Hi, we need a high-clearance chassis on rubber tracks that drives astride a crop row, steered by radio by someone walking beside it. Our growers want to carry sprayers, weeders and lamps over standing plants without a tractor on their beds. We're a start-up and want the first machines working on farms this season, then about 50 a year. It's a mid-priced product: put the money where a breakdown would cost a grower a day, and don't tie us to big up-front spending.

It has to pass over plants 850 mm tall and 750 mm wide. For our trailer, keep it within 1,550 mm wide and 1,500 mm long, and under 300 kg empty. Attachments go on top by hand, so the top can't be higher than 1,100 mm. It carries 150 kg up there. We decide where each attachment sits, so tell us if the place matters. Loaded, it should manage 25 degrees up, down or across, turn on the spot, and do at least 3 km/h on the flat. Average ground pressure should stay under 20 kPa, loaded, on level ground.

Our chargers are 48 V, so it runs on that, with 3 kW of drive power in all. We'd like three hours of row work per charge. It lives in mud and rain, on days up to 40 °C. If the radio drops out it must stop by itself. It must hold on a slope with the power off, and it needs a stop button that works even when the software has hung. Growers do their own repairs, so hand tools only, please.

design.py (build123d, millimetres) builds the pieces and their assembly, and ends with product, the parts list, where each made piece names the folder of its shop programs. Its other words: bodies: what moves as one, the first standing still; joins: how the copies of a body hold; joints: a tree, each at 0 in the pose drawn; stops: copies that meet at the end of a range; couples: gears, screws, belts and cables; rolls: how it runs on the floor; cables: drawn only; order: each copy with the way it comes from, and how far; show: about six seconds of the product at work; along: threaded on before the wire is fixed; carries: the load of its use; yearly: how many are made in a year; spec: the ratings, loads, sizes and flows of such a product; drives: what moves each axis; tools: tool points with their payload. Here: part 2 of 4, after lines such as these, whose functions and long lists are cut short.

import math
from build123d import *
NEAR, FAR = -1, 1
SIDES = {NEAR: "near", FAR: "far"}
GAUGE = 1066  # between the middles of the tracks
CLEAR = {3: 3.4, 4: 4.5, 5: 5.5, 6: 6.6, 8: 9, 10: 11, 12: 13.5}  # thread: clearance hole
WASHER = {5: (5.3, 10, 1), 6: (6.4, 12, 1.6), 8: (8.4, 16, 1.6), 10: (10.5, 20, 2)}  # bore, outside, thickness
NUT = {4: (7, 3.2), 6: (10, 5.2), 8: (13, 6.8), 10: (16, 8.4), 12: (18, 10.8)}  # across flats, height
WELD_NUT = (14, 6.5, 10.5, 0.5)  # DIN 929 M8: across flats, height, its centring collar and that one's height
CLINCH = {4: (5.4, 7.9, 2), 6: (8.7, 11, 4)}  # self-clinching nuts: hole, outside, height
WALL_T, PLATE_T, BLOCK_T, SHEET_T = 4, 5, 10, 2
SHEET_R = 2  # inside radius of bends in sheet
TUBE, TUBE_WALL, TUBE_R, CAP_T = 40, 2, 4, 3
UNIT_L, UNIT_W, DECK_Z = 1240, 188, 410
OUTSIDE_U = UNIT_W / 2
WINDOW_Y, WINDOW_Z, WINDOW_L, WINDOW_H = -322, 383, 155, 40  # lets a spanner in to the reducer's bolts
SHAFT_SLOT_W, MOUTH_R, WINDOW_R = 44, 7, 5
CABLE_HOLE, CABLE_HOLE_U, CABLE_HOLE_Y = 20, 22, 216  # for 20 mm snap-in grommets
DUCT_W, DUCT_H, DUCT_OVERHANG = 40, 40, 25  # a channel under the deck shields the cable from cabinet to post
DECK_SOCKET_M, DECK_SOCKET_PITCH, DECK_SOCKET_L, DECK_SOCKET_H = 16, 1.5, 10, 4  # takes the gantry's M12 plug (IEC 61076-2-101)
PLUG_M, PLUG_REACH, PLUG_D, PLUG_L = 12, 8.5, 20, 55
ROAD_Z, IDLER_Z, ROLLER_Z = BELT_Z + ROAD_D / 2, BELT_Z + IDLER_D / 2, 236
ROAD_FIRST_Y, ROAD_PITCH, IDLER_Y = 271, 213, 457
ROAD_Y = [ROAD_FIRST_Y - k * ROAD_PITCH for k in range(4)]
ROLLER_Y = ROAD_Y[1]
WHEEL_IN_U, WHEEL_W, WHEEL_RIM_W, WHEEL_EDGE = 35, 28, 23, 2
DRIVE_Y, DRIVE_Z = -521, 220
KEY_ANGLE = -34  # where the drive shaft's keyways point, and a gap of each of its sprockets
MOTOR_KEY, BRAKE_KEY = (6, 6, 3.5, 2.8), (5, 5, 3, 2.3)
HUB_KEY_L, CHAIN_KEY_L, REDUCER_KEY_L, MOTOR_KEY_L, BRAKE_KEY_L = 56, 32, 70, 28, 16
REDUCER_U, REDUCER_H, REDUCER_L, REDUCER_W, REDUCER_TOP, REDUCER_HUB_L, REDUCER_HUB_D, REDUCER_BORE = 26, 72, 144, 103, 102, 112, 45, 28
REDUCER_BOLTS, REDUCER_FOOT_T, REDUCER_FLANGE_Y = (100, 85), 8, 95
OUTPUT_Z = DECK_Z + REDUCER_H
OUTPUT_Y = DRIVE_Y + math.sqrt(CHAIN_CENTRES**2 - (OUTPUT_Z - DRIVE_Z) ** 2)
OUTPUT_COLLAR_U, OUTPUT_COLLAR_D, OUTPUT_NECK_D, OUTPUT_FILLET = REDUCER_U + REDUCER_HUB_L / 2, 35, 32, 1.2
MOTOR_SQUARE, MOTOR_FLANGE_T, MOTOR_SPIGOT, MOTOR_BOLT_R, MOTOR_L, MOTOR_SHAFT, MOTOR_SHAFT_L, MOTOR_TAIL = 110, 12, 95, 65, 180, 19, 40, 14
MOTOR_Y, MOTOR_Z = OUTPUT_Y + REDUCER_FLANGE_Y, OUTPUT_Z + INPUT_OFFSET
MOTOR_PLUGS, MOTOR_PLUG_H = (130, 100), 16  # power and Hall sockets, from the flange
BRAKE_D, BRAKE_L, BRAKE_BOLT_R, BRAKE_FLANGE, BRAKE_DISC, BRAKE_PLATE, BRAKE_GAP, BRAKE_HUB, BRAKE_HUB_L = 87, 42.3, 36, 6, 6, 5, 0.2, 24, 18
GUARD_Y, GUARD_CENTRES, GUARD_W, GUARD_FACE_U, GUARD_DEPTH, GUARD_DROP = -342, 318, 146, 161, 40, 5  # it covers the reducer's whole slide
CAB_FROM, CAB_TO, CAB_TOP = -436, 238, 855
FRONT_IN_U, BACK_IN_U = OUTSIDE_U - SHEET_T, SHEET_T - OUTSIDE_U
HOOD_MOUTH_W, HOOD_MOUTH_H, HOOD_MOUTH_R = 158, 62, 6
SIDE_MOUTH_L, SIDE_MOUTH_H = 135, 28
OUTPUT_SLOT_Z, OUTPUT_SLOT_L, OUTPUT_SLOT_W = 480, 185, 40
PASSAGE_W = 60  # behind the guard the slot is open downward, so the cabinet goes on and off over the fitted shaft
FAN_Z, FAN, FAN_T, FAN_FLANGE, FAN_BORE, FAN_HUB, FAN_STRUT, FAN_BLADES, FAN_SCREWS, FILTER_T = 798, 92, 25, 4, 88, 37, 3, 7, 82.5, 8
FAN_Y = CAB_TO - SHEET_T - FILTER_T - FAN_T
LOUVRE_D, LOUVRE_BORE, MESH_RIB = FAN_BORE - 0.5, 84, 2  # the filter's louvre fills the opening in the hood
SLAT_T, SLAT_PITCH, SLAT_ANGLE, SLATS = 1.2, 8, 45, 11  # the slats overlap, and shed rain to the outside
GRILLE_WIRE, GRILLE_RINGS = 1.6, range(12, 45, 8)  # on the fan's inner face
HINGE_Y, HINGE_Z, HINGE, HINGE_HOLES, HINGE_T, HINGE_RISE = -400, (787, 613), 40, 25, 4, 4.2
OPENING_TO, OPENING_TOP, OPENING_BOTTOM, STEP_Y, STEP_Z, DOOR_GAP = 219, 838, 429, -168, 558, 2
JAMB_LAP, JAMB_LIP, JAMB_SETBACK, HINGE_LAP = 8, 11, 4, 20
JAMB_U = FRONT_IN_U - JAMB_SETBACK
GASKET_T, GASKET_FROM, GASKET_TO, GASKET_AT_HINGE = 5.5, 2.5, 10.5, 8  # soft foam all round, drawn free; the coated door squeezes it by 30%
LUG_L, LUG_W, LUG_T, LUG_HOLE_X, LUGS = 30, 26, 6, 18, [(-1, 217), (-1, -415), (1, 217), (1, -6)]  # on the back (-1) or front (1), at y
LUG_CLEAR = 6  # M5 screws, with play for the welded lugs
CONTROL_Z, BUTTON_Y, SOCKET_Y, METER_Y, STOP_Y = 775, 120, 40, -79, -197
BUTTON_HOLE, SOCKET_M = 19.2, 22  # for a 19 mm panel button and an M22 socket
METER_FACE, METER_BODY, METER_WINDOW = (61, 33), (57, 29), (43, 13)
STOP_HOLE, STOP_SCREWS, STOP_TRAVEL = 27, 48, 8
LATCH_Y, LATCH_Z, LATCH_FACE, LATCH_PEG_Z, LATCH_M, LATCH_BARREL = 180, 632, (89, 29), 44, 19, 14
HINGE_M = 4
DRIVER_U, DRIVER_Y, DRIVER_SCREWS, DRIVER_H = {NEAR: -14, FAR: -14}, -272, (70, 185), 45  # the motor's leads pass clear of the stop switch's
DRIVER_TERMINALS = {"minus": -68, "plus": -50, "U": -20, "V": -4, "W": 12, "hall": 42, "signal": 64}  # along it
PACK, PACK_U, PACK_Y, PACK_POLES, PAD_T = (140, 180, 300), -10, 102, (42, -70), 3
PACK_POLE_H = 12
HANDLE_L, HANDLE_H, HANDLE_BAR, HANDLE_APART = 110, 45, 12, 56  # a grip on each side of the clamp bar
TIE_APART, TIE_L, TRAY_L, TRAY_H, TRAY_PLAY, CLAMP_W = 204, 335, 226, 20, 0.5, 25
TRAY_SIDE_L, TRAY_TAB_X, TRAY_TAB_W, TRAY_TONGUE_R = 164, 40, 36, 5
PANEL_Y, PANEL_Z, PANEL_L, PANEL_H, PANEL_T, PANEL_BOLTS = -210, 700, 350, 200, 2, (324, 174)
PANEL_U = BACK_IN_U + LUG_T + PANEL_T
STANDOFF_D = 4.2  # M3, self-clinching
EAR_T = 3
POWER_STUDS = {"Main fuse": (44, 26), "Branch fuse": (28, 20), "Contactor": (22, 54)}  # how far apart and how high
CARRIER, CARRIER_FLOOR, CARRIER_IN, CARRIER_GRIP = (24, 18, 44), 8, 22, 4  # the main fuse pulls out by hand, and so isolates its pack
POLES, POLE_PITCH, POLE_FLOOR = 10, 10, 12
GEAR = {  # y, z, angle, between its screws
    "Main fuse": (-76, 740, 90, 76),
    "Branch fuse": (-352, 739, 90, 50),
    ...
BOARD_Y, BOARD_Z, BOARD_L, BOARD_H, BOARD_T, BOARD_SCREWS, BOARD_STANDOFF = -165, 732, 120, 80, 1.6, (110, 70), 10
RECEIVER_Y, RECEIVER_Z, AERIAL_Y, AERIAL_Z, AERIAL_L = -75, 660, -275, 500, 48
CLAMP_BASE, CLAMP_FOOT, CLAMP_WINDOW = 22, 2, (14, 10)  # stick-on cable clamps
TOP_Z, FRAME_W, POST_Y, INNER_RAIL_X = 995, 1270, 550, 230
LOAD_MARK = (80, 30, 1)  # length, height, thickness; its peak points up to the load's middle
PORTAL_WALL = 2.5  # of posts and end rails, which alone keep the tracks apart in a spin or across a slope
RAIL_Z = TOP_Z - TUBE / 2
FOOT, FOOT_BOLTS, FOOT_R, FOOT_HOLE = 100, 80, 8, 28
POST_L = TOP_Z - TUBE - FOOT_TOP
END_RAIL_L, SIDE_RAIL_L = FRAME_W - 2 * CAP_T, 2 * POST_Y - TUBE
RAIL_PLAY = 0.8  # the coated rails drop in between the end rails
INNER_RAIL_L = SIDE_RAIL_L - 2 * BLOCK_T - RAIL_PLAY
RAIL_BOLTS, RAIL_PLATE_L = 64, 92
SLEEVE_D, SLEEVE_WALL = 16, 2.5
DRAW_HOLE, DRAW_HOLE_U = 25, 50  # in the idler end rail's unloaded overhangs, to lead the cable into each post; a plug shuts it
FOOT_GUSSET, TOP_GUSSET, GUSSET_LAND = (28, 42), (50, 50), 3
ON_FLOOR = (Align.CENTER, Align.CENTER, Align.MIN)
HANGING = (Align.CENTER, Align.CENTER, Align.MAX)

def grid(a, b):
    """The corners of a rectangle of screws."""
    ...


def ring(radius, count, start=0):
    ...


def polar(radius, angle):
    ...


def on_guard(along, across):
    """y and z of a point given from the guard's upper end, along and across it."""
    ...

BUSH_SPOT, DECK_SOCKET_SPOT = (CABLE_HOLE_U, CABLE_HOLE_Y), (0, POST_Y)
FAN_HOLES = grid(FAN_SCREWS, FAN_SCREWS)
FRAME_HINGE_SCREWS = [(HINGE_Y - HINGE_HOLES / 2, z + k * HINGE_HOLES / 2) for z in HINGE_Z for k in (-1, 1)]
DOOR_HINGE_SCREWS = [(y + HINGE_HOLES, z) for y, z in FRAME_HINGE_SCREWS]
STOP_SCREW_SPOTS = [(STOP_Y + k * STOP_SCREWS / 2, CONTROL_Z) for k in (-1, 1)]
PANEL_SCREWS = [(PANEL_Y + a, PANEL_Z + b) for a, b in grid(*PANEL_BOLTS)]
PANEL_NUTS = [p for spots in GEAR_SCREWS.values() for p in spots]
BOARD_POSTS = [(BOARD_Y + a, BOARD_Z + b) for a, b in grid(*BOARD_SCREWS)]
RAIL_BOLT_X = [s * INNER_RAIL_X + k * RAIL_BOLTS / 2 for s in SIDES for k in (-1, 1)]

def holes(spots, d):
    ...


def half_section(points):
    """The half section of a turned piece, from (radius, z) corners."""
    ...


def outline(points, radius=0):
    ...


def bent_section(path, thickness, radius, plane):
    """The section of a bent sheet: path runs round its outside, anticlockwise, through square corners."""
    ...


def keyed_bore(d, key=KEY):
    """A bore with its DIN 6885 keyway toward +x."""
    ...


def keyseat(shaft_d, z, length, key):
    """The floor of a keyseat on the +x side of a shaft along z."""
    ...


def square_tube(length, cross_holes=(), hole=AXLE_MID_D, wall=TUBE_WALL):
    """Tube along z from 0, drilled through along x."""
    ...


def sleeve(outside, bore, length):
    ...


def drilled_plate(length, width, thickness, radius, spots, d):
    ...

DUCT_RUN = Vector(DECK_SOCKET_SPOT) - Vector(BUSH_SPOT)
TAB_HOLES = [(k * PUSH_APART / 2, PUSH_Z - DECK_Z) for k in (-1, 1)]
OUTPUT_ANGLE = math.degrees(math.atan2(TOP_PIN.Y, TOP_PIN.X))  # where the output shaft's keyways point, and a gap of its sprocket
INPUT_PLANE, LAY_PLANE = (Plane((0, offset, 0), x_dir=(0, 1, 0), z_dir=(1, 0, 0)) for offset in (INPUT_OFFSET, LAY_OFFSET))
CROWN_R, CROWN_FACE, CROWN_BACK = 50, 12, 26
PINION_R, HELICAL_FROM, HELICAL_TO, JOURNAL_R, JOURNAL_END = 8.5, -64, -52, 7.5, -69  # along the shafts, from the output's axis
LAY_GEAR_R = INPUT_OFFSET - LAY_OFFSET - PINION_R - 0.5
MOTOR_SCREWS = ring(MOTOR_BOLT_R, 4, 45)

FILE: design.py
def make_reducer_case():
    """The output turns about z; lay shaft and input shaft lie along x, above it. Teeth and bearings are left out"""
    with BuildPart() as case:
        with BuildSketch():
            with Locations((0, (REDUCER_TOP - REDUCER_H) / 2)):
                RectangleRounded(REDUCER_L, REDUCER_TOP + REDUCER_H, 8)
        extrude(amount=REDUCER_W / 2, both=True)
        with Locations(*[(0, (REDUCER_TOP - REDUCER_H) / 2, k * REDUCER_W / 2) for k in (-1, 1)]):
            Box(REDUCER_L - 2 * REDUCER_FOOT_T, REDUCER_TOP + REDUCER_H - 2 * REDUCER_FOOT_T, 32, mode=Mode.SUBTRACT)  # pockets between the feet hold the nuts
        Cylinder(50, REDUCER_W + 3)
        for y in (58, 68, 78):
            with Locations((0, y, 0)):
                Box(REDUCER_L - 12, 3, REDUCER_W - 4)  # cooling ribs
        with Locations(INPUT_PLANE.offset(REDUCER_L / 2 - 2)):
            Cylinder(36, REDUCER_FLANGE_Y - MOTOR_FLANGE_T - REDUCER_L / 2 + 2, align=ON_FLOOR)
        with BuildSketch(INPUT_PLANE.offset(REDUCER_FLANGE_Y)):
            RectangleRounded(MOTOR_SQUARE, MOTOR_SQUARE, 8)
            add(holes(MOTOR_SCREWS, 8), mode=Mode.SUBTRACT)
        extrude(amount=-MOTOR_FLANGE_T)
        with Locations(INPUT_PLANE.offset(REDUCER_FLANGE_Y)):
            Cylinder(MOTOR_SPIGOT / 2, 4, align=HANGING, mode=Mode.SUBTRACT)
            Cylinder(15.05, 50, align=HANGING, mode=Mode.SUBTRACT)
        with Locations(INPUT_PLANE.offset(HELICAL_FROM - 0.1)):
            Cylinder(10.05, REDUCER_FLANGE_Y - HELICAL_FROM, align=ON_FLOOR, mode=Mode.SUBTRACT)
        with Locations(LAY_PLANE.offset(HELICAL_FROM - 0.1)):
            Cylinder(LAY_GEAR_R + 1, HELICAL_TO - HELICAL_FROM + 0.2, align=ON_FLOOR, mode=Mode.SUBTRACT)
            Cylinder(CROWN_FACE, -HELICAL_FROM, align=ON_FLOOR, mode=Mode.SUBTRACT)
        with Locations(INPUT_PLANE.offset(JOURNAL_END - 0.1), LAY_PLANE.offset(JOURNAL_END - 0.1)):
            Cylinder(JOURNAL_R + 0.05, 10, align=ON_FLOOR, mode=Mode.SUBTRACT)
        Cylinder(CROWN_R + 1, 2 * CROWN_BACK + 4, mode=Mode.SUBTRACT)  # oil room
        Cylinder(REDUCER_HUB_D / 2 + 0.05, REDUCER_HUB_L, mode=Mode.SUBTRACT)
        with Locations(*[(a, -REDUCER_H, b) for a, b in grid(*REDUCER_BOLTS)]):
            Cylinder(4.25, 2 * REDUCER_FOOT_T, rotation=(90, 0, 0), mode=Mode.SUBTRACT)
    return case.part


def make_crown_wheel():
    """The hypoid wheel on the hollow output."""
    with BuildPart() as gear:
        Cylinder(REDUCER_HUB_D / 2, REDUCER_HUB_L)
        Cylinder(REDUCER_BORE / 2, REDUCER_HUB_L, mode=Mode.SUBTRACT)
        chamfer(gear.edges().filter_by(GeomType.CIRCLE).group_by(SortBy.RADIUS)[0], OUTPUT_FILLET + 0.1)
        with Locations((0, 0, CROWN_FACE)):
            Cylinder(CROWN_R, CROWN_BACK - CROWN_FACE, align=ON_FLOOR)
        with Locations((0, 0, CROWN_BACK), (0, 0, -CROWN_BACK)):
            Cylinder(REDUCER_HUB_D / 2 + 2, 3.8)  # shoulders for its bearings
        extrude(keyed_bore(REDUCER_BORE), REDUCER_HUB_L, both=True, mode=Mode.SUBTRACT)
    return gear.part


def helical_end(radius):
    return [(0, JOURNAL_END), (JOURNAL_R, JOURNAL_END), (JOURNAL_R, HELICAL_FROM), (radius, HELICAL_FROM), (radius, HELICAL_TO), (10, HELICAL_TO)]


def make_lay_shaft():
    """Along z: the helical wheel, then the hypoid pinion."""
    with BuildPart() as shaft:
        revolve(half_section([*helical_end(LAY_GEAR_R), (10, -42), (CROWN_FACE - 0.5, -40), (8, -20), (0, -20)]), Axis.Z)
    return shaft.part


def make_input_shaft():
    """Along z: the helical pinion, then the socket for the motor's shaft."""
    flange = REDUCER_FLANGE_Y
    with BuildPart() as shaft:
        revolve(half_section([*helical_end(PINION_R), (10, flange - 49.9), (15, flange - 49.9), (15, flange - 3.1), (0, flange - 3.1)]), Axis.Z)
        with BuildSketch(Plane.XY.offset(flange)):
            add(keyed_bore(MOTOR_SHAFT, MOTOR_KEY))
        extrude(amount=-MOTOR_SHAFT_L, mode=Mode.SUBTRACT)
    return shaft.part


BRAKE_SCREWS = ring(BRAKE_BOLT_R, 3, 180)
MOTOR_KEY_Z, BRAKE_KEY_Z = -23, MOTOR_L + BRAKE_FLANGE + BRAKE_HUB_L / 2


def make_motor_housing():
    """Along z from its flange; x is up."""
    with BuildPart() as housing:
        with BuildSketch() as body:
            Rectangle(MOTOR_SQUARE - 2, MOTOR_SQUARE - 2)
            chamfer(body.vertices(), 29)
        extrude(amount=MOTOR_L)
        with BuildSketch():
            RectangleRounded(MOTOR_SQUARE, MOTOR_SQUARE, 8)
            add(holes(MOTOR_SCREWS, CLEAR[8]), mode=Mode.SUBTRACT)
        extrude(amount=MOTOR_FLANGE_T)
        Cylinder(MOTOR_SPIGOT / 2 - 0.02, 3, align=HANGING)
        for z, d in zip(MOTOR_PLUGS, (24, 14)):
            with Locations((MOTOR_SQUARE / 2 - 2, 0, z)):
                Cylinder(d / 2, MOTOR_PLUG_H + 2, rotation=(0, 90, 0), align=ON_FLOOR)
        with Locations((0, 0, MOTOR_L / 2)):
            Cylinder(49, MOTOR_L - 32, mode=Mode.SUBTRACT)
            Cylinder(10.05, 2 * MOTOR_L, mode=Mode.SUBTRACT)
        with Locations(*[(a, b, MOTOR_L) for a, b in BRAKE_SCREWS]):
            Cylinder(2, 11, align=HANGING, mode=Mode.SUBTRACT)
    return housing.part


def make_motor_stator():
    with BuildPart() as stator:
        revolve(half_section([(29, 38), (32, 38), (32, 24), (45, 24), (45, 38), (49, 38), (49, 137), (45, 137), (45, 151), (32, 151), (32, 137),
                              (29, 137)]), Axis.Z)
    return stator.part


def make_motor_rotor():
    front, tail, end = MOTOR_SHAFT / 2 - 0.01, MOTOR_TAIL / 2 - 0.01, MOTOR_L + 28
    with BuildPart() as rotor:
        shaft_end = [(0, -MOTOR_SHAFT_L), (front - 1, -MOTOR_SHAFT_L), (front, 1 - MOTOR_SHAFT_L), (front, -3), (10, -3)]
        magnets = [(10, 16.1), (14, 16.1), (14, 38), (28.3, 38), (28.3, 137), (14, 137), (14, MOTOR_L - 16.1), (10, MOTOR_L - 16.1)]
        revolve(half_section([*shaft_end, *magnets, (10, MOTOR_L), (tail, MOTOR_L), (tail, end - 1), (tail - 1, end), (0, end)]), Axis.Z)
        extrude(keyseat(MOTOR_SHAFT, MOTOR_KEY_Z, MOTOR_KEY_L, MOTOR_KEY), MOTOR_KEY[1], mode=Mode.SUBTRACT)
        extrude(keyseat(MOTOR_TAIL, BRAKE_KEY_Z, BRAKE_KEY_L, BRAKE_KEY), BRAKE_KEY[1], mode=Mode.SUBTRACT)
    return rotor.part


def make_brake_body():
    low = BRAKE_FLANGE + BRAKE_DISC + BRAKE_PLATE + BRAKE_GAP
    with BuildPart() as body:
        with Locations((0, 0, low)):
            Cylinder(BRAKE_D / 2, BRAKE_L - low, align=ON_FLOOR)
        chamfer(body.edges().group_by(Axis.Z)[-1], 0.8)
        extrude(holes(BRAKE_SCREWS, 8), low + 1)
        Cylinder(BRAKE_D / 2, BRAKE_FLANGE, align=ON_FLOOR)
        Cylinder(BRAKE_HUB / 2 + 0.5, BRAKE_L, align=ON_FLOOR, mode=Mode.SUBTRACT)
        extrude(holes(BRAKE_SCREWS, 4.3), BRAKE_L, mode=Mode.SUBTRACT)
    return body.part


def make_brake_plate():
    with BuildPart() as plate:
        with BuildSketch(Plane.XY.offset(BRAKE_FLANGE + BRAKE_DISC)):
            Circle(BRAKE_D / 2 - 0.5)
            Circle(BRAKE_HUB / 2 + 0.5, mode=Mode.SUBTRACT)
            add(holes(BRAKE_SCREWS, 8.4), mode=Mode.SUBTRACT)
        extrude(amount=BRAKE_PLATE)
    return plate.part


def make_brake_disc():
    with BuildPart() as disc:
        with Locations((0, 0, BRAKE_FLANGE)):
            Cylinder(BRAKE_BOLT_R - 5, BRAKE_DISC, align=ON_FLOOR)
            Cylinder(BRAKE_HUB / 2, BRAKE_HUB_L, align=ON_FLOOR)
        extrude(keyed_bore(MOTOR_TAIL, BRAKE_KEY), BRAKE_L, mode=Mode.SUBTRACT)
    return disc.part


# ---------------------------------------------------------------- cabinet and door


def door_outline(grow, at_hinge=None):
    """The door's opening, moved outward by grow; its hinge side may move by another amount."""
    latch, top, bottom, step_y, step_z = OPENING_TO + grow, OPENING_TOP + grow, OPENING_BOTTOM - grow, STEP_Y - grow, STEP_Z - grow
    hinge = HINGE_Y - (at_hinge or grow)
    return outline([(hinge, top), (hinge, step_z), (step_y, step_z), (step_y, bottom), (latch, bottom), (latch, top)], 2)


def door_border(outer, inner, thickness):
    with BuildPart() as border:
        with BuildSketch():
            add(outer)
            add(inner, mode=Mode.SUBTRACT)
        extrude(amount=thickness)
    return border.part


def make_cabinet_back():
    with BuildPart() as side:
        with BuildSketch() as flat:
            with Locations((CAB_FROM, DECK_Z)):
                Rectangle(CAB_TO - CAB_FROM, CAB_TOP - DECK_Z, align=Align.MIN)
            fillet(flat.vertices().group_by(Axis.Y)[-1], SHEET_R + SHEET_T)
            with Locations((WINDOW_Y, DECK_Z)):
                RectangleRounded(SIDE_MOUTH_L, 2 * SIDE_MOUTH_H, WINDOW_R, mode=Mode.SUBTRACT)
        extrude(amount=SHEET_T)
    return side.part


def make_cabinet_front():
    with BuildPart() as front:
        add(make_cabinet_back())
        with BuildSketch():
            add(door_outline(0))
            with Locations((WINDOW_Y, OUTPUT_SLOT_Z)):
                SlotOverall(OUTPUT_SLOT_L, OUTPUT_SLOT_W)
            with Locations((GUARD_Y, DECK_Z)):
                Rectangle(PASSAGE_W, OUTPUT_SLOT_Z - DECK_Z, align=(Align.CENTER, Align.MIN))
            add(holes(FRAME_HINGE_SCREWS, CLEAR[HINGE_M]))
        extrude(amount=SHEET_T, mode=Mode.SUBTRACT)
    return front.part


def roof_screws(s):
    return [(DRIVER_U[s] + a, DRIVER_Y + b) for a, b in grid(*DRIVER_SCREWS)]


def fan_inlet():
    """The opening and the screw holes of a 92 mm fan."""
    with BuildSketch() as inlet:
        Circle(FAN_BORE / 2)
        add(holes(FAN_HOLES, CLEAR[4]))
    return inlet.sketch


def hood(s):
    """Roof and both ends in one strip; x is measured from the unit's middle."""
    with BuildPart() as strip:
        path = [(CAB_TO, DECK_Z), (CAB_TO, CAB_TOP), (CAB_FROM, CAB_TOP), (CAB_FROM, DECK_Z)]
        extrude(bent_section(path, SHEET_T, SHEET_R, Plane.YZ.offset(s * BACK_IN_U)), FRONT_IN_U - BACK_IN_U, dir=(s, 0, 0))
        with BuildSketch(Plane.XZ.offset(-CAB_FROM)):
            with Locations((0, DECK_Z)):
                RectangleRounded(HOOD_MOUTH_W, 2 * HOOD_MOUTH_H, HOOD_MOUTH_R)
        extrude(amount=-SHEET_T, mode=Mode.SUBTRACT)
        with BuildSketch(Plane.XZ.offset(-CAB_TO)), Locations((0, FAN_Z)):
            add(fan_inlet())
        extrude(amount=SHEET_T, mode=Mode.SUBTRACT)
        with Locations(*[(s * u, y, CAB_TOP) for u, y in roof_screws(s)]):
            Cylinder(CLEAR[5] / 2, SHEET_T, align=HANGING, mode=Mode.SUBTRACT)
    return strip.part


def make_near_hood():
    return hood(NEAR)


def make_far_hood():
    return hood(FAR)


def make_door_frame():
    with BuildPart() as frame:  # sets the jamb back by the gasket's room, and takes the hinges' screws
        add(door_border(door_outline(JAMB_LAP, HINGE_LAP), door_outline(0), JAMB_SETBACK))
        extrude(holes(FRAME_HINGE_SCREWS, HINGE_M), JAMB_SETBACK, mode=Mode.SUBTRACT)
    return frame.part


def make_door_jamb():
    return door_border(door_outline(JAMB_LAP - SHEET_T), door_outline(-JAMB_LIP), SHEET_T)


def make_door_gasket():
    return door_border(door_outline(-GASKET_FROM), door_outline(-GASKET_TO, -GASKET_AT_HINGE), GASKET_T)


LUG_HOLE = [(LUG_HOLE_X - LUG_L / 2, 0)]


def make_cabinet_lug():
    return drilled_plate(LUG_L, LUG_W, LUG_T, 2, LUG_HOLE, 5)


def make_far_door():
    with BuildPart() as door:
        with BuildSketch():
            add(door_outline(-DOOR_GAP))
            add(holes(DOOR_HINGE_SCREWS, CLINCH[HINGE_M][0]), mode=Mode.SUBTRACT)
            add(holes([(LATCH_Y, LATCH_Z)], LATCH_M + 0.2), mode=Mode.SUBTRACT)
            add(holes([(LATCH_Y, LATCH_Z + LATCH_PEG_Z)], 6.2), mode=Mode.SUBTRACT)
            add(holes([(SOCKET_Y, CONTROL_Z)], SOCKET_M + 0.3), mode=Mode.SUBTRACT)
            with Locations((METER_Y, CONTROL_Z)):
                Rectangle(METER_BODY[0] + 0.3, METER_BODY[1] + 0.3, mode=Mode.SUBTRACT)
            add(holes([(STOP_Y, CONTROL_Z)], STOP_HOLE), mode=Mode.SUBTRACT)
            add(holes(STOP_SCREW_SPOTS, CLEAR[5]), mode=Mode.SUBTRACT)
        extrude(amount=SHEET_T)
    return door.part


def make_control_door():
    with BuildPart() as door:
        add(make_far_door())
        extrude(holes([(BUTTON_Y, CONTROL_Z)], BUTTON_HOLE), SHEET_T, mode=Mode.SUBTRACT)
    return door.part


def hinge_leaf(way):
    """The pin lies along z; the leaf reaches along x, and y points away from the cabinet."""
    with BuildPart() as leaf:
        with BuildSketch(Plane.ZX.offset(-HINGE_RISE)):
            with Locations((0, way * (HINGE / 4 + 0.25))):
                RectangleRounded(HINGE, HINGE / 2 - 0.5, 2.5)
        extrude(amount=HINGE_T)
        with Locations(Plane.ZX.offset(HINGE_T - HINGE_RISE)), Locations(*[(k * HINGE_HOLES / 2, way * HINGE_HOLES / 2) for k in (-1, 1)]):
            CounterSinkHole(CLEAR[HINGE_M] / 2, 1.12 * HINGE_M, HINGE_T, 90)
        Cylinder(HINGE_T, HINGE)
        if way < 0:
            Cylinder(HINGE_T + 1.6, HINGE / 2, mode=Mode.SUBTRACT)
            Cylinder(2, HINGE + 1)
        else:
            with Locations((0, 0, HINGE / 2), (0, 0, -HINGE / 2)):
                Cylinder(HINGE_T + 1.6, HINGE / 2 + 0.2, mode=Mode.SUBTRACT)
            Cylinder(2.04, HINGE, mode=Mode.SUBTRACT)
    return leaf.part


def make_hinge_fixed_leaf():
    return hinge_leaf(-1)


def make_hinge_door_leaf():
    return hinge_leaf(1)


def make_latch_body():
    """On the door's face at z = 0, about the lock's axis; x is up."""
    length, width = LATCH_FACE
    with BuildPart() as body:
        with BuildSketch():
            with Locations((20, 0)):
                SlotOverall(length, width)
        extrude(amount=5)
        fillet(body.edges().group_by(Axis.Z)[-1], 2)
        with BuildSketch(Plane.XY.offset(3)):
            with Locations((17, 0)):
                SlotOverall(72, 21)
            with Locations((13, 0)):
                SlotOverall(61, 18.5, mode=Mode.SUBTRACT)  # the pull lies flush in its recess
        extrude(amount=2, mode=Mode.SUBTRACT)
        Cylinder(LATCH_M / 2, LATCH_BARREL, align=HANGING)
        with Locations((LATCH_PEG_Z, 0)):
            Cylinder(3, 4, align=HANGING)
        Cylinder(4.55, 60, mode=Mode.SUBTRACT)
        Cylinder(6.05, 6, align=ON_FLOOR, mode=Mode.SUBTRACT)
    return body.part


TONGUE_Z, TONGUE_RAMP = -LATCH_BARREL - 0.2 - SHEET_T, 2.5


def make_latch_lock():
    with BuildPart() as lock:
        Cylinder(6, 5.5, align=ON_FLOOR)
        Cylinder(4.5, LATCH_BARREL + 0.2, align=HANGING)
        Box(6.2, 6.2, -TONGUE_Z - 0.2, align=HANGING)
        with Locations((0, 0, 5.5)):
            Box(7, 1.5, 6, mode=Mode.SUBTRACT)  # keyhole
        with Locations((0, 0, TONGUE_Z)):
            Cylinder(2, 10, align=ON_FLOOR, mode=Mode.SUBTRACT)
    return lock.part


def make_latch_tongue():
    grip = JAMB_U - SHEET_T - OUTSIDE_U  # the back of the jamb
    with BuildPart() as tongue:
        with BuildSketch(Plane.XZ):
            add(outline([(-9, TONGUE_Z), (15, TONGUE_Z), (25, grip - SHEET_T), (40, grip - SHEET_T), (40, grip), (24, grip), (14, TONGUE_Z + SHEET_T),
                         (-9, TONGUE_Z + SHEET_T)]))
        extrude(amount=8, both=True)
        Box(6.3, 6.3, 60, mode=Mode.SUBTRACT)
        for k in (-1, 1):  # its edges are bent back as ramps, which draw the door onto its gasket
            for z, start, mode in ((grip - SHEET_T, 24, Mode.ADD), (grip, 20, Mode.SUBTRACT)):
                with BuildSketch(Plane.YZ.offset(start)):
                    add(outline([(k * 2, z), (k * 8, z), (k * 8, z - TONGUE_RAMP)]))
                extrude(amount=40 - start, dir=(1, 0, 0), mode=mode)
    return tongue.part


def make_panel_nut(m, flats):
    with BuildPart() as nut:
        with BuildSketch(Plane.XY.offset(-SHEET_T)):
            RegularPolygon(flats / 2, 6, major_radius=False)
            Circle(m / 2 + 0.04, mode=Mode.SUBTRACT)
        extrude(amount=-3)
    return nut.part


def make_power_button_body():
    with BuildPart() as body:
        revolve(half_section([(0, -30), (8.5, -30), (8.5, -16), (9.5, -16), (9.5, 0), (11, 0), (11, 1.2), (10.2, 2), (7.35, 2), (7.35, -3), (0, -3)]), Axis.Z)
        with Locations((0, 0, -30)), GridLocations(4.75, 0, 3, 1):
            Box(0.5, 2.8, 7, align=HANGING)
    return body.part


def make_power_button():
    with BuildPart() as button:
        with Locations((0, 0, -0.5)):
            Cylinder(7.25, 2.8, align=ON_FLOOR)
        fillet(button.edges().sort_by(Axis.Z)[-1], 0.25)
    return button.part


def make_charging_socket():
    with BuildPart() as socket:
        with BuildSketch():
            add(outline([(25, 0), (0, 16), (-25, 0), (0, -16)], 6))
        extrude(amount=4)
        Cylinder(13.5, 9, align=ON_FLOOR)  # its cap
        fillet(socket.edges().group_by(Axis.Z)[-1], 2)
        Box(8, 31, 7, align=ON_FLOOR)
        Cylinder(SOCKET_M / 2, 12, align=HANGING)
        Cylinder(9, 28, align=HANGING)
    return socket.part


def make_meter_case():
    (length, height), deep = METER_BODY, 20
    with BuildPart() as case:
        with BuildSketch():
            RectangleRounded(*METER_FACE, 2)
        extrude(amount=2.5)
        Box(length, height, deep, align=HANGING)
        with GridLocations(length - 4.4, 0, 2, 1):
            Box(2, height, deep, align=HANGING, mode=Mode.SUBTRACT)  # frees a spring arm at each end
        for k in (-1, 1):
            with BuildSketch(Plane.XZ):
                add(outline([(k * length / 2, -SHEET_T), (k * (length / 2 + 0.7), -SHEET_T), (k * length / 2, -SHEET_T - 5)]))
            extrude(amount=5, both=True)
        with Locations((0, 0, 2.5)):
            Box(*METER_WINDOW, 2, mode=Mode.SUBTRACT)
        add(make_meter_display(), mode=Mode.SUBTRACT)  # it lies behind the bezel
        with Locations((3, -11, 2.5), (15, -11, 2.5)):
            Cylinder(2.2, 1.2)  # keys
    return case.part


def make_meter_display():
    with BuildPart() as display:
        with Locations((0, 0, 0.7)):
            Box(*[size + 3 for size in METER_WINDOW], 1, align=ON_FLOOR)
    return display.part


def make_stop_switch():
    with BuildPart() as switch:
        with BuildSketch(Plane.XY.offset(-SHEET_T)):
            RectangleRounded(64, 46, 6)
        extrude(amount=-48)
        with Locations((0, 0, -SHEET_T)):
            Cylinder(13, 12 + SHEET_T, align=ON_FLOOR)
        with Locations((0, 0, -SHEET_T - 48)), GridLocations(36, 0, 2, 1):
            Cylinder(4, 8, align=HANGING)
        Cylinder(5.05, 2 * (12 + STOP_TRAVEL), mode=Mode.SUBTRACT)
        with Locations((0, 0, -SHEET_T)), GridLocations(STOP_SCREWS, 0, 2, 1):
            Cylinder(2.5, 10, align=HANGING, mode=Mode.SUBTRACT)
    return switch.part


def make_stop_knob():
    neck = 12 + STOP_TRAVEL
    with BuildPart() as knob:
        with BuildSketch(Plane.XZ) as section:
            with BuildLine():
                Polyline((0, -12), (5, -12), (5, neck), (14, neck), (15, 37), (27.5, 40), (27.5, 53), (0, 55), close=True)
            make_face()
            fillet([v for v in section.vertices() if v.X > 14.5], 3.5)
        revolve(axis=Axis.Z)
    return knob.part


# ---------------------------------------------------------------- battery and electrics

TIE_HOLES = [(0, k * TIE_APART / 2) for k in (-1, 1)]
TRAY_HALF, TRAY_END = (size / 2 + TRAY_PLAY + SHEET_T for size in PACK[:2])


def make_battery_tray():
    with BuildPart() as tray:
        extrude(bent_section([(-TRAY_HALF, TRAY_H), (-TRAY_HALF, 0), (TRAY_HALF, 0), (TRAY_HALF, TRAY_H)], SHEET_T, SHEET_R, Plane.XZ),
                TRAY_SIDE_L / 2, both=True)
        for x in (-TRAY_TAB_X, TRAY_TAB_X):
            extrude(bent_section([(-TRAY_END, TRAY_H), (-TRAY_END, 0), (TRAY_END, 0), (TRAY_END, TRAY_H)], SHEET_T, SHEET_R, Plane.YZ.offset(x)),
                    TRAY_TAB_W / 2, both=True)
        add(drilled_plate(CLAMP_W, TRAY_L, SHEET_T, TRAY_TONGUE_R, TIE_HOLES, CLEAR[6]))
    return tray.part


def make_battery_pad():
    with BuildPart() as pad:
        with BuildSketch():
            RectangleRounded(PACK[0] - 4, PACK[1] - 4, 6)
        extrude(amount=PAD_T)
    return pad.part


def make_battery_clamp():
    return drilled_plate(CLAMP_W, TRAY_L, PLATE_T, 5, TIE_HOLES, CLEAR[6])


def make_battery():
    with BuildPart() as pack:
        with BuildSketch():
            RectangleRounded(PACK[0], PACK[1], 8)
        extrude(amount=PACK[2])
        with Locations(*[(k * PACK_POLES[0], PACK_POLES[1], PACK[2]) for k in (-1, 1)]):
            Cylinder(10, 5, align=ON_FLOOR)
            Cylinder(5, PACK_POLE_H, align=ON_FLOOR)
        with BuildSketch(Plane.YZ.offset(-HANDLE_APART / 2), Plane.YZ.offset(HANDLE_APART / 2)), Locations((0, PACK[2])):
            RectangleRounded(HANDLE_L, 2 * HANDLE_H, HANDLE_BAR + 4)
            RectangleRounded(HANDLE_L - 2 * HANDLE_BAR, 2 * (HANDLE_H - HANDLE_BAR), 4, mode=Mode.SUBTRACT)
        extrude(amount=HANDLE_BAR / 2, both=True)
    return pack.part


def fan_flange(thickness):
    with BuildPart() as flange:
        add(drilled_plate(FAN, FAN, thickness, 4, FAN_HOLES, 4.3))
        Cylinder(FAN_BORE / 2, thickness, align=ON_FLOOR, mode=Mode.SUBTRACT)
    return flange.part


def make_fan_frame():
    """The air leaves at z = 0, between the motor's struts."""
    with BuildPart() as frame:
        add(sleeve(FAN - 0.4, FAN_BORE, FAN_T))
        with Locations((0, 0, 0), (0, 0, FAN_T - FAN_FLANGE)):
            add(fan_flange(FAN_FLANGE))
        with Locations(*FAN_HOLES):
            add(sleeve(8, 4.3, FAN_T))  # ribbed corners bear the screws
        Cylinder(FAN_HUB / 2, FAN_STRUT, align=ON_FLOOR)
        with PolarLocations(0, 2, angular_range=180):
            Box(FAN_BORE + 1, 4, FAN_STRUT, align=ON_FLOOR)
    return frame.part


def make_fan_rotor():
    low, high = FAN_STRUT + 0.4, FAN_T - 0.5
    with BuildPart() as rotor:
        with Locations((0, 0, (low + high) / 2)):
            with PolarLocations(FAN_HUB / 2 - 3, FAN_BLADES):
                Box(FAN_BORE / 2, 26, 1.2, rotation=(45, 0, 0), align=(Align.MIN, Align.CENTER, Align.CENTER))
            Cylinder(FAN_BORE / 2 - 1.2, high - low, mode=Mode.INTERSECT)
            Cylinder(FAN_HUB / 2, high - low)
    return rotor.part

def make_fan_filter():
    """z = 0 lies on the hood's inside, and x is up. The slats fall outward, and end flush with the hood's outside."""
    deep = SHEET_T + FILTER_T - MESH_RIB
    with BuildPart() as slats:
        with Locations((0, 0, deep / 2 - SHEET_T)):
            with GridLocations(SLAT_PITCH, 0, SLATS, 1):
                Box(2 * deep, FAN, SLAT_T, rotation=(0, -SLAT_ANGLE, 0))
            Cylinder(LOUVRE_BORE / 2 + 1, deep, mode=Mode.INTERSECT)
    with BuildPart() as frame:  # the mesh on its ribs is left out
        add(drilled_plate(FAN, FAN, FILTER_T, 4, FAN_HOLES, 4.3))
        Cylinder(LOUVRE_D / 2, SHEET_T, align=HANGING)
        Cylinder(LOUVRE_BORE / 2, 2 * FILTER_T, mode=Mode.SUBTRACT)
        add(slats.part.solids())
        with Locations((0, 0, FILTER_T)), PolarLocations(0, 3, angular_range=180):
            Box(LOUVRE_D, MESH_RIB, MESH_RIB, align=HANGING)
    return frame.part


def make_fan_grille():
    with BuildPart() as grille:  # its wires are drawn square
        with BuildSketch():
            for r in GRILLE_RINGS[::-1]:
                Circle(r + GRILLE_WIRE / 2)
                Circle(r - GRILLE_WIRE / 2, mode=Mode.SUBTRACT)
            with PolarLocations(0, 2, 45, 180):
                Rectangle(FAN_SCREWS * math.sqrt(2), GRILLE_WIRE)
            add(holes(FAN_HOLES, CLEAR[4] + 2 * GRILLE_WIRE))
            add(holes(FAN_HOLES, CLEAR[4]), mode=Mode.SUBTRACT)
        extrude(amount=GRILLE_WIRE)
    return grille.part


def make_deck_socket():
    with BuildPart() as socket:
        extrude(hexagon(DECK_SOCKET_M + 3), DECK_SOCKET_H)
        Cylinder(DECK_SOCKET_M / 2, DECK_SOCKET_L, align=HANGING)
        with Locations((0, 0, DECK_SOCKET_H)):
            Cylinder(PLUG_M / 2, PLUG_REACH + 0.5, align=HANGING, mode=Mode.SUBTRACT)  # its insert is left out
    return socket.part


def make_gantry_plug():
    r, top = PLUG_D / 2, PLUG_L - PLUG_REACH
    with BuildPart() as plug:
        revolve(half_section([*shank(PLUG_M, PLUG_REACH), (r, 0), (r, 6), (r - 0.5, 6), (r - 0.5, top - 14), (7, top - 12), (7, top), (0, top)]), Axis.Z)
    return plug.part


def make_driver():
    """Hangs from z = 0."""
    with BuildPart() as driver:
        Box(86, 200, 12, align=HANGING)
        Box(86, 168, DRIVER_H - 10, align=HANGING)
        with Locations((0, -28, 0)):
            Box(20, 102, DRIVER_H - 4, align=HANGING)
        with Locations(*[(0, y, 0) for y in DRIVER_TERMINALS.values()]):
            Box(12, 11, DRIVER_H, align=HANGING)
        extrude(holes(grid(*DRIVER_SCREWS), 5), -12, mode=Mode.SUBTRACT)
    return driver.part


def make_gear_plate():
    with BuildPart() as plate:
        with BuildSketch():
            with Locations((PANEL_Y, PANEL_Z)):
                RectangleRounded(PANEL_L, PANEL_H, 6)
            for spots, d in ((PANEL_SCREWS, LUG_CLEAR), (PANEL_NUTS, CLINCH[4][0]), (BOARD_POSTS, STANDOFF_D)):
                add(holes(spots, d), mode=Mode.SUBTRACT)
        extrude(amount=PANEL_T)
    return plate.part


def ears(name, width):
    """The foot of a unit on the gear plate."""
    apart = GEAR[name][3]
    return drilled_plate(apart + 12, width, EAR_T, 3, ring(apart / 2, 2), CLEAR[4])


def power_studs(name):
    apart, height = POWER_STUDS[name]
    with BuildPart() as studs:
        extrude(holes(ring(apart / 2, 2), 8), height)
    return studs.part


def make_main_fuse():
    with BuildPart() as holder:
        add(ears("Main fuse", 24))
        Box(62, 24, 16, align=ON_FLOOR)
        Box(CARRIER[0] + 4, 24, CARRIER_FLOOR + CARRIER_IN, align=ON_FLOOR)
        with Locations((0, 0, CARRIER_FLOOR)):
            Box(CARRIER[0] + 0.2, CARRIER[1] + 0.2, CARRIER_IN, align=ON_FLOOR, mode=Mode.SUBTRACT)  # its contact jaws are left out
        add(power_studs("Main fuse"))
    return holder.part


def make_fuse_carrier():
    length, width, height = CARRIER
    with BuildPart() as carrier:
        with Locations((0, 0, CARRIER_FLOOR)):
            Box(length, width, height, align=ON_FLOOR)
        with Locations((0, 0, CARRIER_FLOOR + height)):
            Box(length, width + 2 * CARRIER_GRIP, CARRIER_GRIP, align=HANGING)
    return carrier.part


def make_branch_fuse():
    with BuildPart() as holder:
        add(ears("Branch fuse", 16))
        Box(40, 16, 14, align=ON_FLOOR)
        Box(19, 5, 22, align=ON_FLOOR)
        add(power_studs("Branch fuse"))
    return holder.part


def make_contactor():
    with BuildPart() as contactor:
        add(ears("Contactor", 22))
        Cylinder(20, 48, align=ON_FLOOR)
        add(power_studs("Contactor"))
    return contactor.part


def make_converter():
    with BuildPart() as converter:
        add(ears("Converter", 30))
        Box(62, 58, 24, align=ON_FLOOR)
        with Locations((0, 0, 24)), GridLocations(7, 0, 8, 1):
            Box(3.5, 58, 10, mode=Mode.SUBTRACT)
    return converter.part


def make_terminal_block():
    with BuildPart() as block:
        add(ears("Terminal block", 22))
        Box(POLES * POLE_PITCH + 2, 22, 18, align=ON_FLOOR)
        with Locations((0, 0, POLE_FLOOR)), GridLocations(POLE_PITCH, 0, POLES, 1):
            Box(POLE_PITCH - 2, 22, 12, align=ON_FLOOR, mode=Mode.SUBTRACT)
    return block.part


def make_cable_clamp():
    """Sticks on z = 0; the cables run along x."""
    width, height = CLAMP_WINDOW
    with BuildPart() as clamp:
        Box(CLAMP_BASE, CLAMP_BASE, CLAMP_FOOT, align=ON_FLOOR)
        Box(8, width + 3, CLAMP_FOOT + height + 1.5, align=ON_FLOOR)
        with Locations((0, 0, CLAMP_FOOT)):
            Box(CLAMP_BASE, width, height, align=ON_FLOOR, mode=Mode.SUBTRACT)
    return clamp.part


def make_receiver():
    with BuildPart() as receiver:
        Box(47, 26, 15, align=ON_FLOOR)
        chamfer(receiver.edges().group_by(Axis.Z)[-1], 2)
    return receiver.part


def make_aerial():
    with BuildPart() as aerial:
        with BuildSketch():
            RectangleRounded(AERIAL_L, 14, 4)
        extrude(amount=6)
    return aerial.part


def make_control_board():
    return drilled_plate(BOARD_L, BOARD_H, BOARD_T, 3, grid(*BOARD_SCREWS), 3.2)


# ---------------------------------------------------------------- gantry

RAIL_PLATE_HOLES = ring(RAIL_BOLTS / 2, 2)
RAIL_SLEEVES = [END_RAIL_L / 2 + x for x in RAIL_BOLT_X]
RAIL_CABLE_HOLES = [(END_RAIL_L + s * GAUGE) / 2 for s in SIDES]
RAIL_DRAW_HOLES = [z + s * DRAW_HOLE_U for s, z in zip(SIDES, RAIL_CABLE_HOLES)]


def make_post():
    return square_tube(POST_L, wall=PORTAL_WALL)


def make_side_rail():
    return square_tube(SIDE_RAIL_L)


def make_inner_rail():
    return square_tube(INNER_RAIL_L)


def make_end_rail():
    return square_tube(END_RAIL_L, RAIL_SLEEVES, SLEEVE_D, PORTAL_WALL)


def make_cable_rail():
    """The end rail at the idler end."""
    with BuildPart() as rail:
        add(make_end_rail())
        with Locations(*[(0, -TUBE / 2, z) for z in RAIL_CABLE_HOLES]):
            Cylinder(CABLE_HOLE / 2, 4 * PORTAL_WALL, rotation=(90, 0, 0), mode=Mode.SUBTRACT)  # opens into the post
        with Locations(*[(TUBE / 2, 0, z) for z in RAIL_DRAW_HOLES]):
            Cylinder(DRAW_HOLE / 2, 4 * PORTAL_WALL, rotation=(0, 90, 0), mode=Mode.SUBTRACT)
    return rail.part


def make_rail_cap():
    with BuildPart() as cap:
        with BuildSketch():
            RectangleRounded(TUBE, TUBE, TUBE_R)
        extrude(amount=CAP_T)
    return cap.part


def make_crush_sleeve():
    return sleeve(SLEEVE_D, SLEEVE_D - 2 * SLEEVE_WALL, TUBE)


def make_rail_plate():
    return drilled_plate(RAIL_PLATE_L, TUBE, BLOCK_T, 6, RAIL_PLATE_HOLES, CLEAR[10])


def make_load_mark():
    length, height, thickness = LOAD_MARK
    x, low, shoulder, peak = length / 2, -height / 2, height / 4, height / 2
    with BuildPart() as mark:
        extrude(outline([(-x, low), (x, low), (x, shoulder), (0, peak), (-x, shoulder)]), thickness)
    return mark.part


def make_post_foot():
    with BuildPart() as foot:
        add(drilled_plate(FOOT, FOOT, BLOCK_T, FOOT_R, grid(FOOT_BOLTS, FOOT_BOLTS), CLEAR[8]))
        Cylinder(FOOT_HOLE / 2, BLOCK_T, align=ON_FLOOR, mode=Mode.SUBTRACT)
    return foot.part


def gusset(width, height):
    with BuildPart() as plate:
        with BuildSketch(Plane.XY.offset(-PLATE_T / 2)):
            add(outline([(0, 0), (width, 0), (width, GUSSET_LAND), (GUSSET_LAND, height), (0, height)]))
        extrude(amount=PLATE_T)
    return plate.part


def make_foot_gusset():
    return gusset(*FOOT_GUSSET)


def make_top_gusset():
    return gusset(*TOP_GUSSET)


# ---------------------------------------------------------------- standard parts


def shank(m, length):
    lead = min(0.6, 0.12 * m)
    return [(0, -length), (m / 2 - lead, -length), (m / 2, lead - length), (m / 2, 0)]


def hexagon(flats, z=0):
    with BuildSketch(Plane.XY.offset(z)) as shape:
        RegularPolygon(flats / 2, 6, major_radius=False)
    return shape.sketch


def chamfered_hexagon(flats, height):
    edge = 0.062 * flats
    with BuildPart() as prism:
        extrude(hexagon(flats), height)
        revolve(half_section([(0, 0), (flats / 2, 0), (0.58 * flats, edge), (0.58 * flats, height - edge), (flats / 2, height), (0, height)]), Axis.Z,
                mode=Mode.INTERSECT)
    return prism.part


def make_cap_screw(m, length):
    head, key = {3: (5.5, 2.5), 4: (7, 3), 5: (8.5, 4), 6: (10, 5), 8: (13, 6), 10: (16, 8)}[m]
    with BuildPart() as screw:
        revolve(half_section([*shank(m, length), (head / 2, 0), (head / 2, 0.9 * m), (head / 2 - 0.09 * m, m), (0, m)]), Axis.Z)
        extrude(hexagon(key, 0.45 * m), m, mode=Mode.SUBTRACT)
    return screw.part


def make_button_screw(m, length):
    head, height = 1.9 * m, 0.55 * m
    with BuildPart() as screw:
        with BuildSketch(Plane.XZ):
            with BuildLine():
                Polyline((0.2 * head, height), (0, height), *shank(m, length), (head / 2, 0), (head / 2, 0.15 * height))
                RadiusArc((head / 2, 0.15 * height), (0.2 * head, height), -0.55 * head)
            make_face()
        revolve(axis=Axis.Z)
        extrude(hexagon(0.6 * m, 0.4 * height), m, mode=Mode.SUBTRACT)
    return screw.part


def make_countersunk_screw(m, length):
    head = 2.24 * m
    with BuildPart() as screw:
        revolve(half_section([*shank(m, length)[:-1], (m / 2, (m - head) / 2), (head / 2, 0), (0, 0)]), Axis.Z)
        extrude(hexagon(0.625 * m), -0.45 * m, mode=Mode.SUBTRACT)
    return screw.part


def make_hex_bolt(m, length):
    with BuildPart() as bolt:
        add(chamfered_hexagon(NUT[m][0], {8: 5.3, 10: 6.4}[m]))
        revolve(half_section([*shank(m, length), (0, 0)]), Axis.Z)
    return bolt.part


def make_nut(m, collar=0, height=None):
    flats, height = NUT[m][0], height or NUT[m][1]
    with BuildPart() as nut:
        add(chamfered_hexagon(flats, height))
        if collar:
            with Locations((0, 0, height)):
                Cone(0.47 * flats, 0.4 * flats, collar, align=ON_FLOOR)
        Cylinder(m / 2, 3 * m, align=ON_FLOOR, mode=Mode.SUBTRACT)
    return nut.part


def make_lock_nut(m):
    return make_nut(m, max(0.3 * m, 1.8))


def make_washer(m):
    bore, outside, thickness = WASHER[m]
    return sleeve(outside, bore, thickness)


def make_wide_washer():
    return sleeve(24, 8.4, 2)


def make_rod(m, length):
    with BuildPart() as rod:
        revolve(half_section([*shank(m, length), (0, 0)]), Axis.Z)
    return rod.part


def make_set_screw(m, length):
    with BuildPart() as screw:
        add(make_rod(m, length))
        extrude(hexagon(m / 2), -0.6 * m, mode=Mode.SUBTRACT)
    return screw.part


def make_weld_nut(m):
    flats, height, collar, collar_h = WELD_NUT
    with BuildPart() as nut:
        extrude(hexagon(flats), height)
        with Locations((0, 0, -collar_h)):
            add(sleeve(collar, CLEAR[m], collar_h))
        Cylinder(m / 2, height, align=ON_FLOOR, mode=Mode.SUBTRACT)
    return nut.part


def make_clinch_nut(m):
    hole, outside, height = CLINCH[m]
    with BuildPart() as nut:
        revolve(half_section([(m / 2, -0.9), (hole / 2, -0.9), (hole / 2, 0), (outside / 2, 0), (outside / 2, height), (m / 2, height)]), Axis.Z)
    return nut.part


def make_standoff():
    return sleeve(STANDOFF_D, 3, PANEL_T + BOARD_STANDOFF)


def make_key(size, length):
    width, height = size[:2]
    with BuildPart() as key:
        with BuildSketch():
            SlotOverall(length, width)
        extrude(amount=height)
        chamfer(key.faces().sort_by(Axis.Z)[0].edges() + key.faces().sort_by(Axis.Z)[-1].edges(), 0.3)
    return key.part


def make_circlip(clip):
    groove, _, thickness, width, lug = clip
    with BuildPart() as circlip:
        with BuildSketch():
            with Locations((0, 0.2 * width)):
                Circle(groove / 2 + 0.8 * width)
            Rectangle(12.2, groove, align=(Align.CENTER, Align.MAX))
            Circle(groove / 2 + lug, mode=Mode.INTERSECT)
            Circle(groove / 2, mode=Mode.SUBTRACT)
            Rectangle(4.2, groove, align=(Align.CENTER, Align.MAX), mode=Mode.SUBTRACT)
            add(holes([(k * 4.1, -groove / 2 - lug + 2.6) for k in (-1, 1)], 2), mode=Mode.SUBTRACT)
        extrude(amount=thickness)
    return circlip.part


def make_bore_circlip(clip):
    groove, _, thickness, width, lug = clip
    with BuildPart() as circlip:
        with BuildSketch() as inside:
            with Locations((0, -0.2 * width)):
                Circle(groove / 2 - 0.8 * width)
            Rectangle(28, groove, align=(Align.CENTER, Align.MAX), mode=Mode.SUBTRACT)
            Circle(groove / 2 - lug)
            Rectangle(14, groove, align=(Align.CENTER, Align.MAX))
            add(holes([(k * 10.5, lug - 1.8 - groove / 2) for k in (-1, 1)], 2.5))
        Cylinder(groove / 2, thickness, align=ON_FLOOR)
        extrude(inside.sketch, thickness, mode=Mode.SUBTRACT)
    return circlip.part


def make_inner_ring(bearing):
    bore, _, width, shoulder = bearing
    return sleeve(shoulder, bore, width)


def make_outer_ring(bearing):
    _, outside, width, shoulder = bearing
    r, land, seal = outside / 2, outside / 2 - 3, shoulder / 2 + 0.05
    with BuildPart() as race:
        revolve(half_section([(seal, 0.3), (land, 0.3), (land, 0), (r, 0), (r, width), (land, width), (land, width - 0.3), (seal, width - 0.3)]), Axis.Z)
    return race.part


def make_cable_bush(wall):
    r, barb = CABLE_HOLE / 2 - 0.1, 0.6
    with BuildPart() as bush:
        revolve(half_section([(r - 1.2, -3), (r - 0.4, -3), (r + barb, -0.6), (r + barb, 0), (r, 0), (r, wall), (r + 2, wall), (r + 2, wall + 1.5),
                              (r - 0.4, wall + 1.5), (r - 1.2, wall + 0.7)]), Axis.Z)
        with Locations((0, 0, wall - 0.5)), PolarLocations(r, 6):
            Box(6, 1.5, 10, align=HANGING, mode=Mode.SUBTRACT)  # slits free the barbed fingers
    return bush.part


def make_hole_plug():
    """Its head lies on z = 0, and its fingers reach down through the tube's wall."""
    r, barb, deep = DRAW_HOLE / 2 - 0.05, 0.5, 9.5
    with BuildPart() as plug:
        revolve(half_section([(0, 0), (r - 1.3, 0), (r - 1.3, -deep), (r - 0.5, -deep), (r + barb, -PORTAL_WALL - 0.6), (r + barb, -PORTAL_WALL),
                              (r, -PORTAL_WALL), (r, 0), (r + 2.5, 0), (r + 2.5, 1.2), (0, 1.5)]), Axis.Z)
        with Locations((0, 0, -0.5)), PolarLocations(r, 6):
            Box(6, 2, deep, align=HANGING, mode=Mode.SUBTRACT)  # slits free the barbed fingers
    return plug.part


# ---------------------------------------------------------------- where the copies lie

OUT, IN, AFT, FORE, UP, DOWN = (1, 0, 0), (-1, 0, 0), (0, 1, 0), (0, -1, 0), (0, 0, 1), (0, 0, -1)  # in u, y, z; fore is the drive end
FACES = (1, -1)  # outboard, inboard


def spot(s, u, y, z):
    return (s * (GAUGE / 2 + u), y, z)


def way(s, v):
    return (s * v[0], v[1], v[2])


def at(s, u, y, z, axis=UP, across=None):
    """On unit s, with the piece's z along axis and its x along across."""
    return Plane(spot(s, u, y, z), x_dir=way(s, across or (AFT if axis[0] else OUT)), z_dir=way(s, axis)).location


def upright(s, u0, u1, y=0, z=0, angle=0):
    """A piece drawn in y and z that fills the room from u0 to u1."""
    return Plane(min(spot(s, u0, y, z), spot(s, u1, y, z)), x_dir=(0, *polar(1, angle)), z_dir=OUT).location


def on_drive(s, u, axis=OUT, lift=0):
    y, z = polar(lift, KEY_ANGLE)
    return at(s, u, DRIVE_Y + y, DRIVE_Z + z, axis, (0, *polar(1, KEY_ANGLE)))


def on_output(s, u, axis=OUT, lift=0):
    y, z = polar(lift, OUTPUT_ANGLE)
    return at(s, u, OUTPUT_Y + y, OUTPUT_Z + z, axis, (0, *polar(1, OUTPUT_ANGLE)))


def on_motor(s, along=0, up=0, aside=0):
    return at(s, REDUCER_U + aside, MOTOR_Y + along, MOTOR_Z + up, AFT, UP)


def on_fan(s, along, axis=AFT, spots=((0, 0),)):
    return [at(s, u, FAN_Y + along, FAN_Z + z, axis) for u, z in spots]


def on_door(s, y, z, depth=0, axis=OUT, across=AFT):
    return at(s, OUTSIDE_U + depth, y, z, axis, across)


def on_panel(s, name):
    y, z, angle, _ = GEAR[name]
    return at(s, PANEL_U, y, z, OUT, (0, *polar(1, angle)))


def on_wheels(s, axles, depth):
    """Each wheel of a pair, outboard first, with z pointing away from the beam."""
    return [at(s, f * (WHEEL_IN_U + depth), y, z, (f, 0, 0)) for y, z in axles for f in FACES]


def on_walls(s, spots, u):
    return [at(s, f * u, y, z, (f, 0, 0)) for f in FACES for y, z in spots]


def on_rails(depth, inward=1):
    return [Plane((x, e * (POST_Y + depth), RAIL_Z), x_dir=OUT, z_dir=(0, e * inward, 0)).location for x in RAIL_BOLT_X for e in (-1, 1)]


AXLES = [*[(y, ROAD_Z) for y in ROAD_Y], (ROLLER_Y, ROLLER_Z), (IDLER_Y, IDLER_Z)]
GUARD_MIDDLE = on_guard(GUARD_DROP + GUARD_CENTRES / 2, 0)
TAB_SPOTS = [REDUCER_U + a for a, _ in TAB_HOLES]
DUCT_WAY = DUCT_RUN.normalized()
DUCT_FROM = Vector(BUSH_SPOT) - DUCT_WAY * DUCT_OVERHANG
LENGTHWISE = Rot(Y=90)  # lays a key along its shaft
W5, W6, W8, W10 = (WASHER[m][2] for m in (5, 6, 8, 10))
RAIL_NUT_DEPTH = -TUBE / 2 - BLOCK_T - RAIL_PLAY / 2
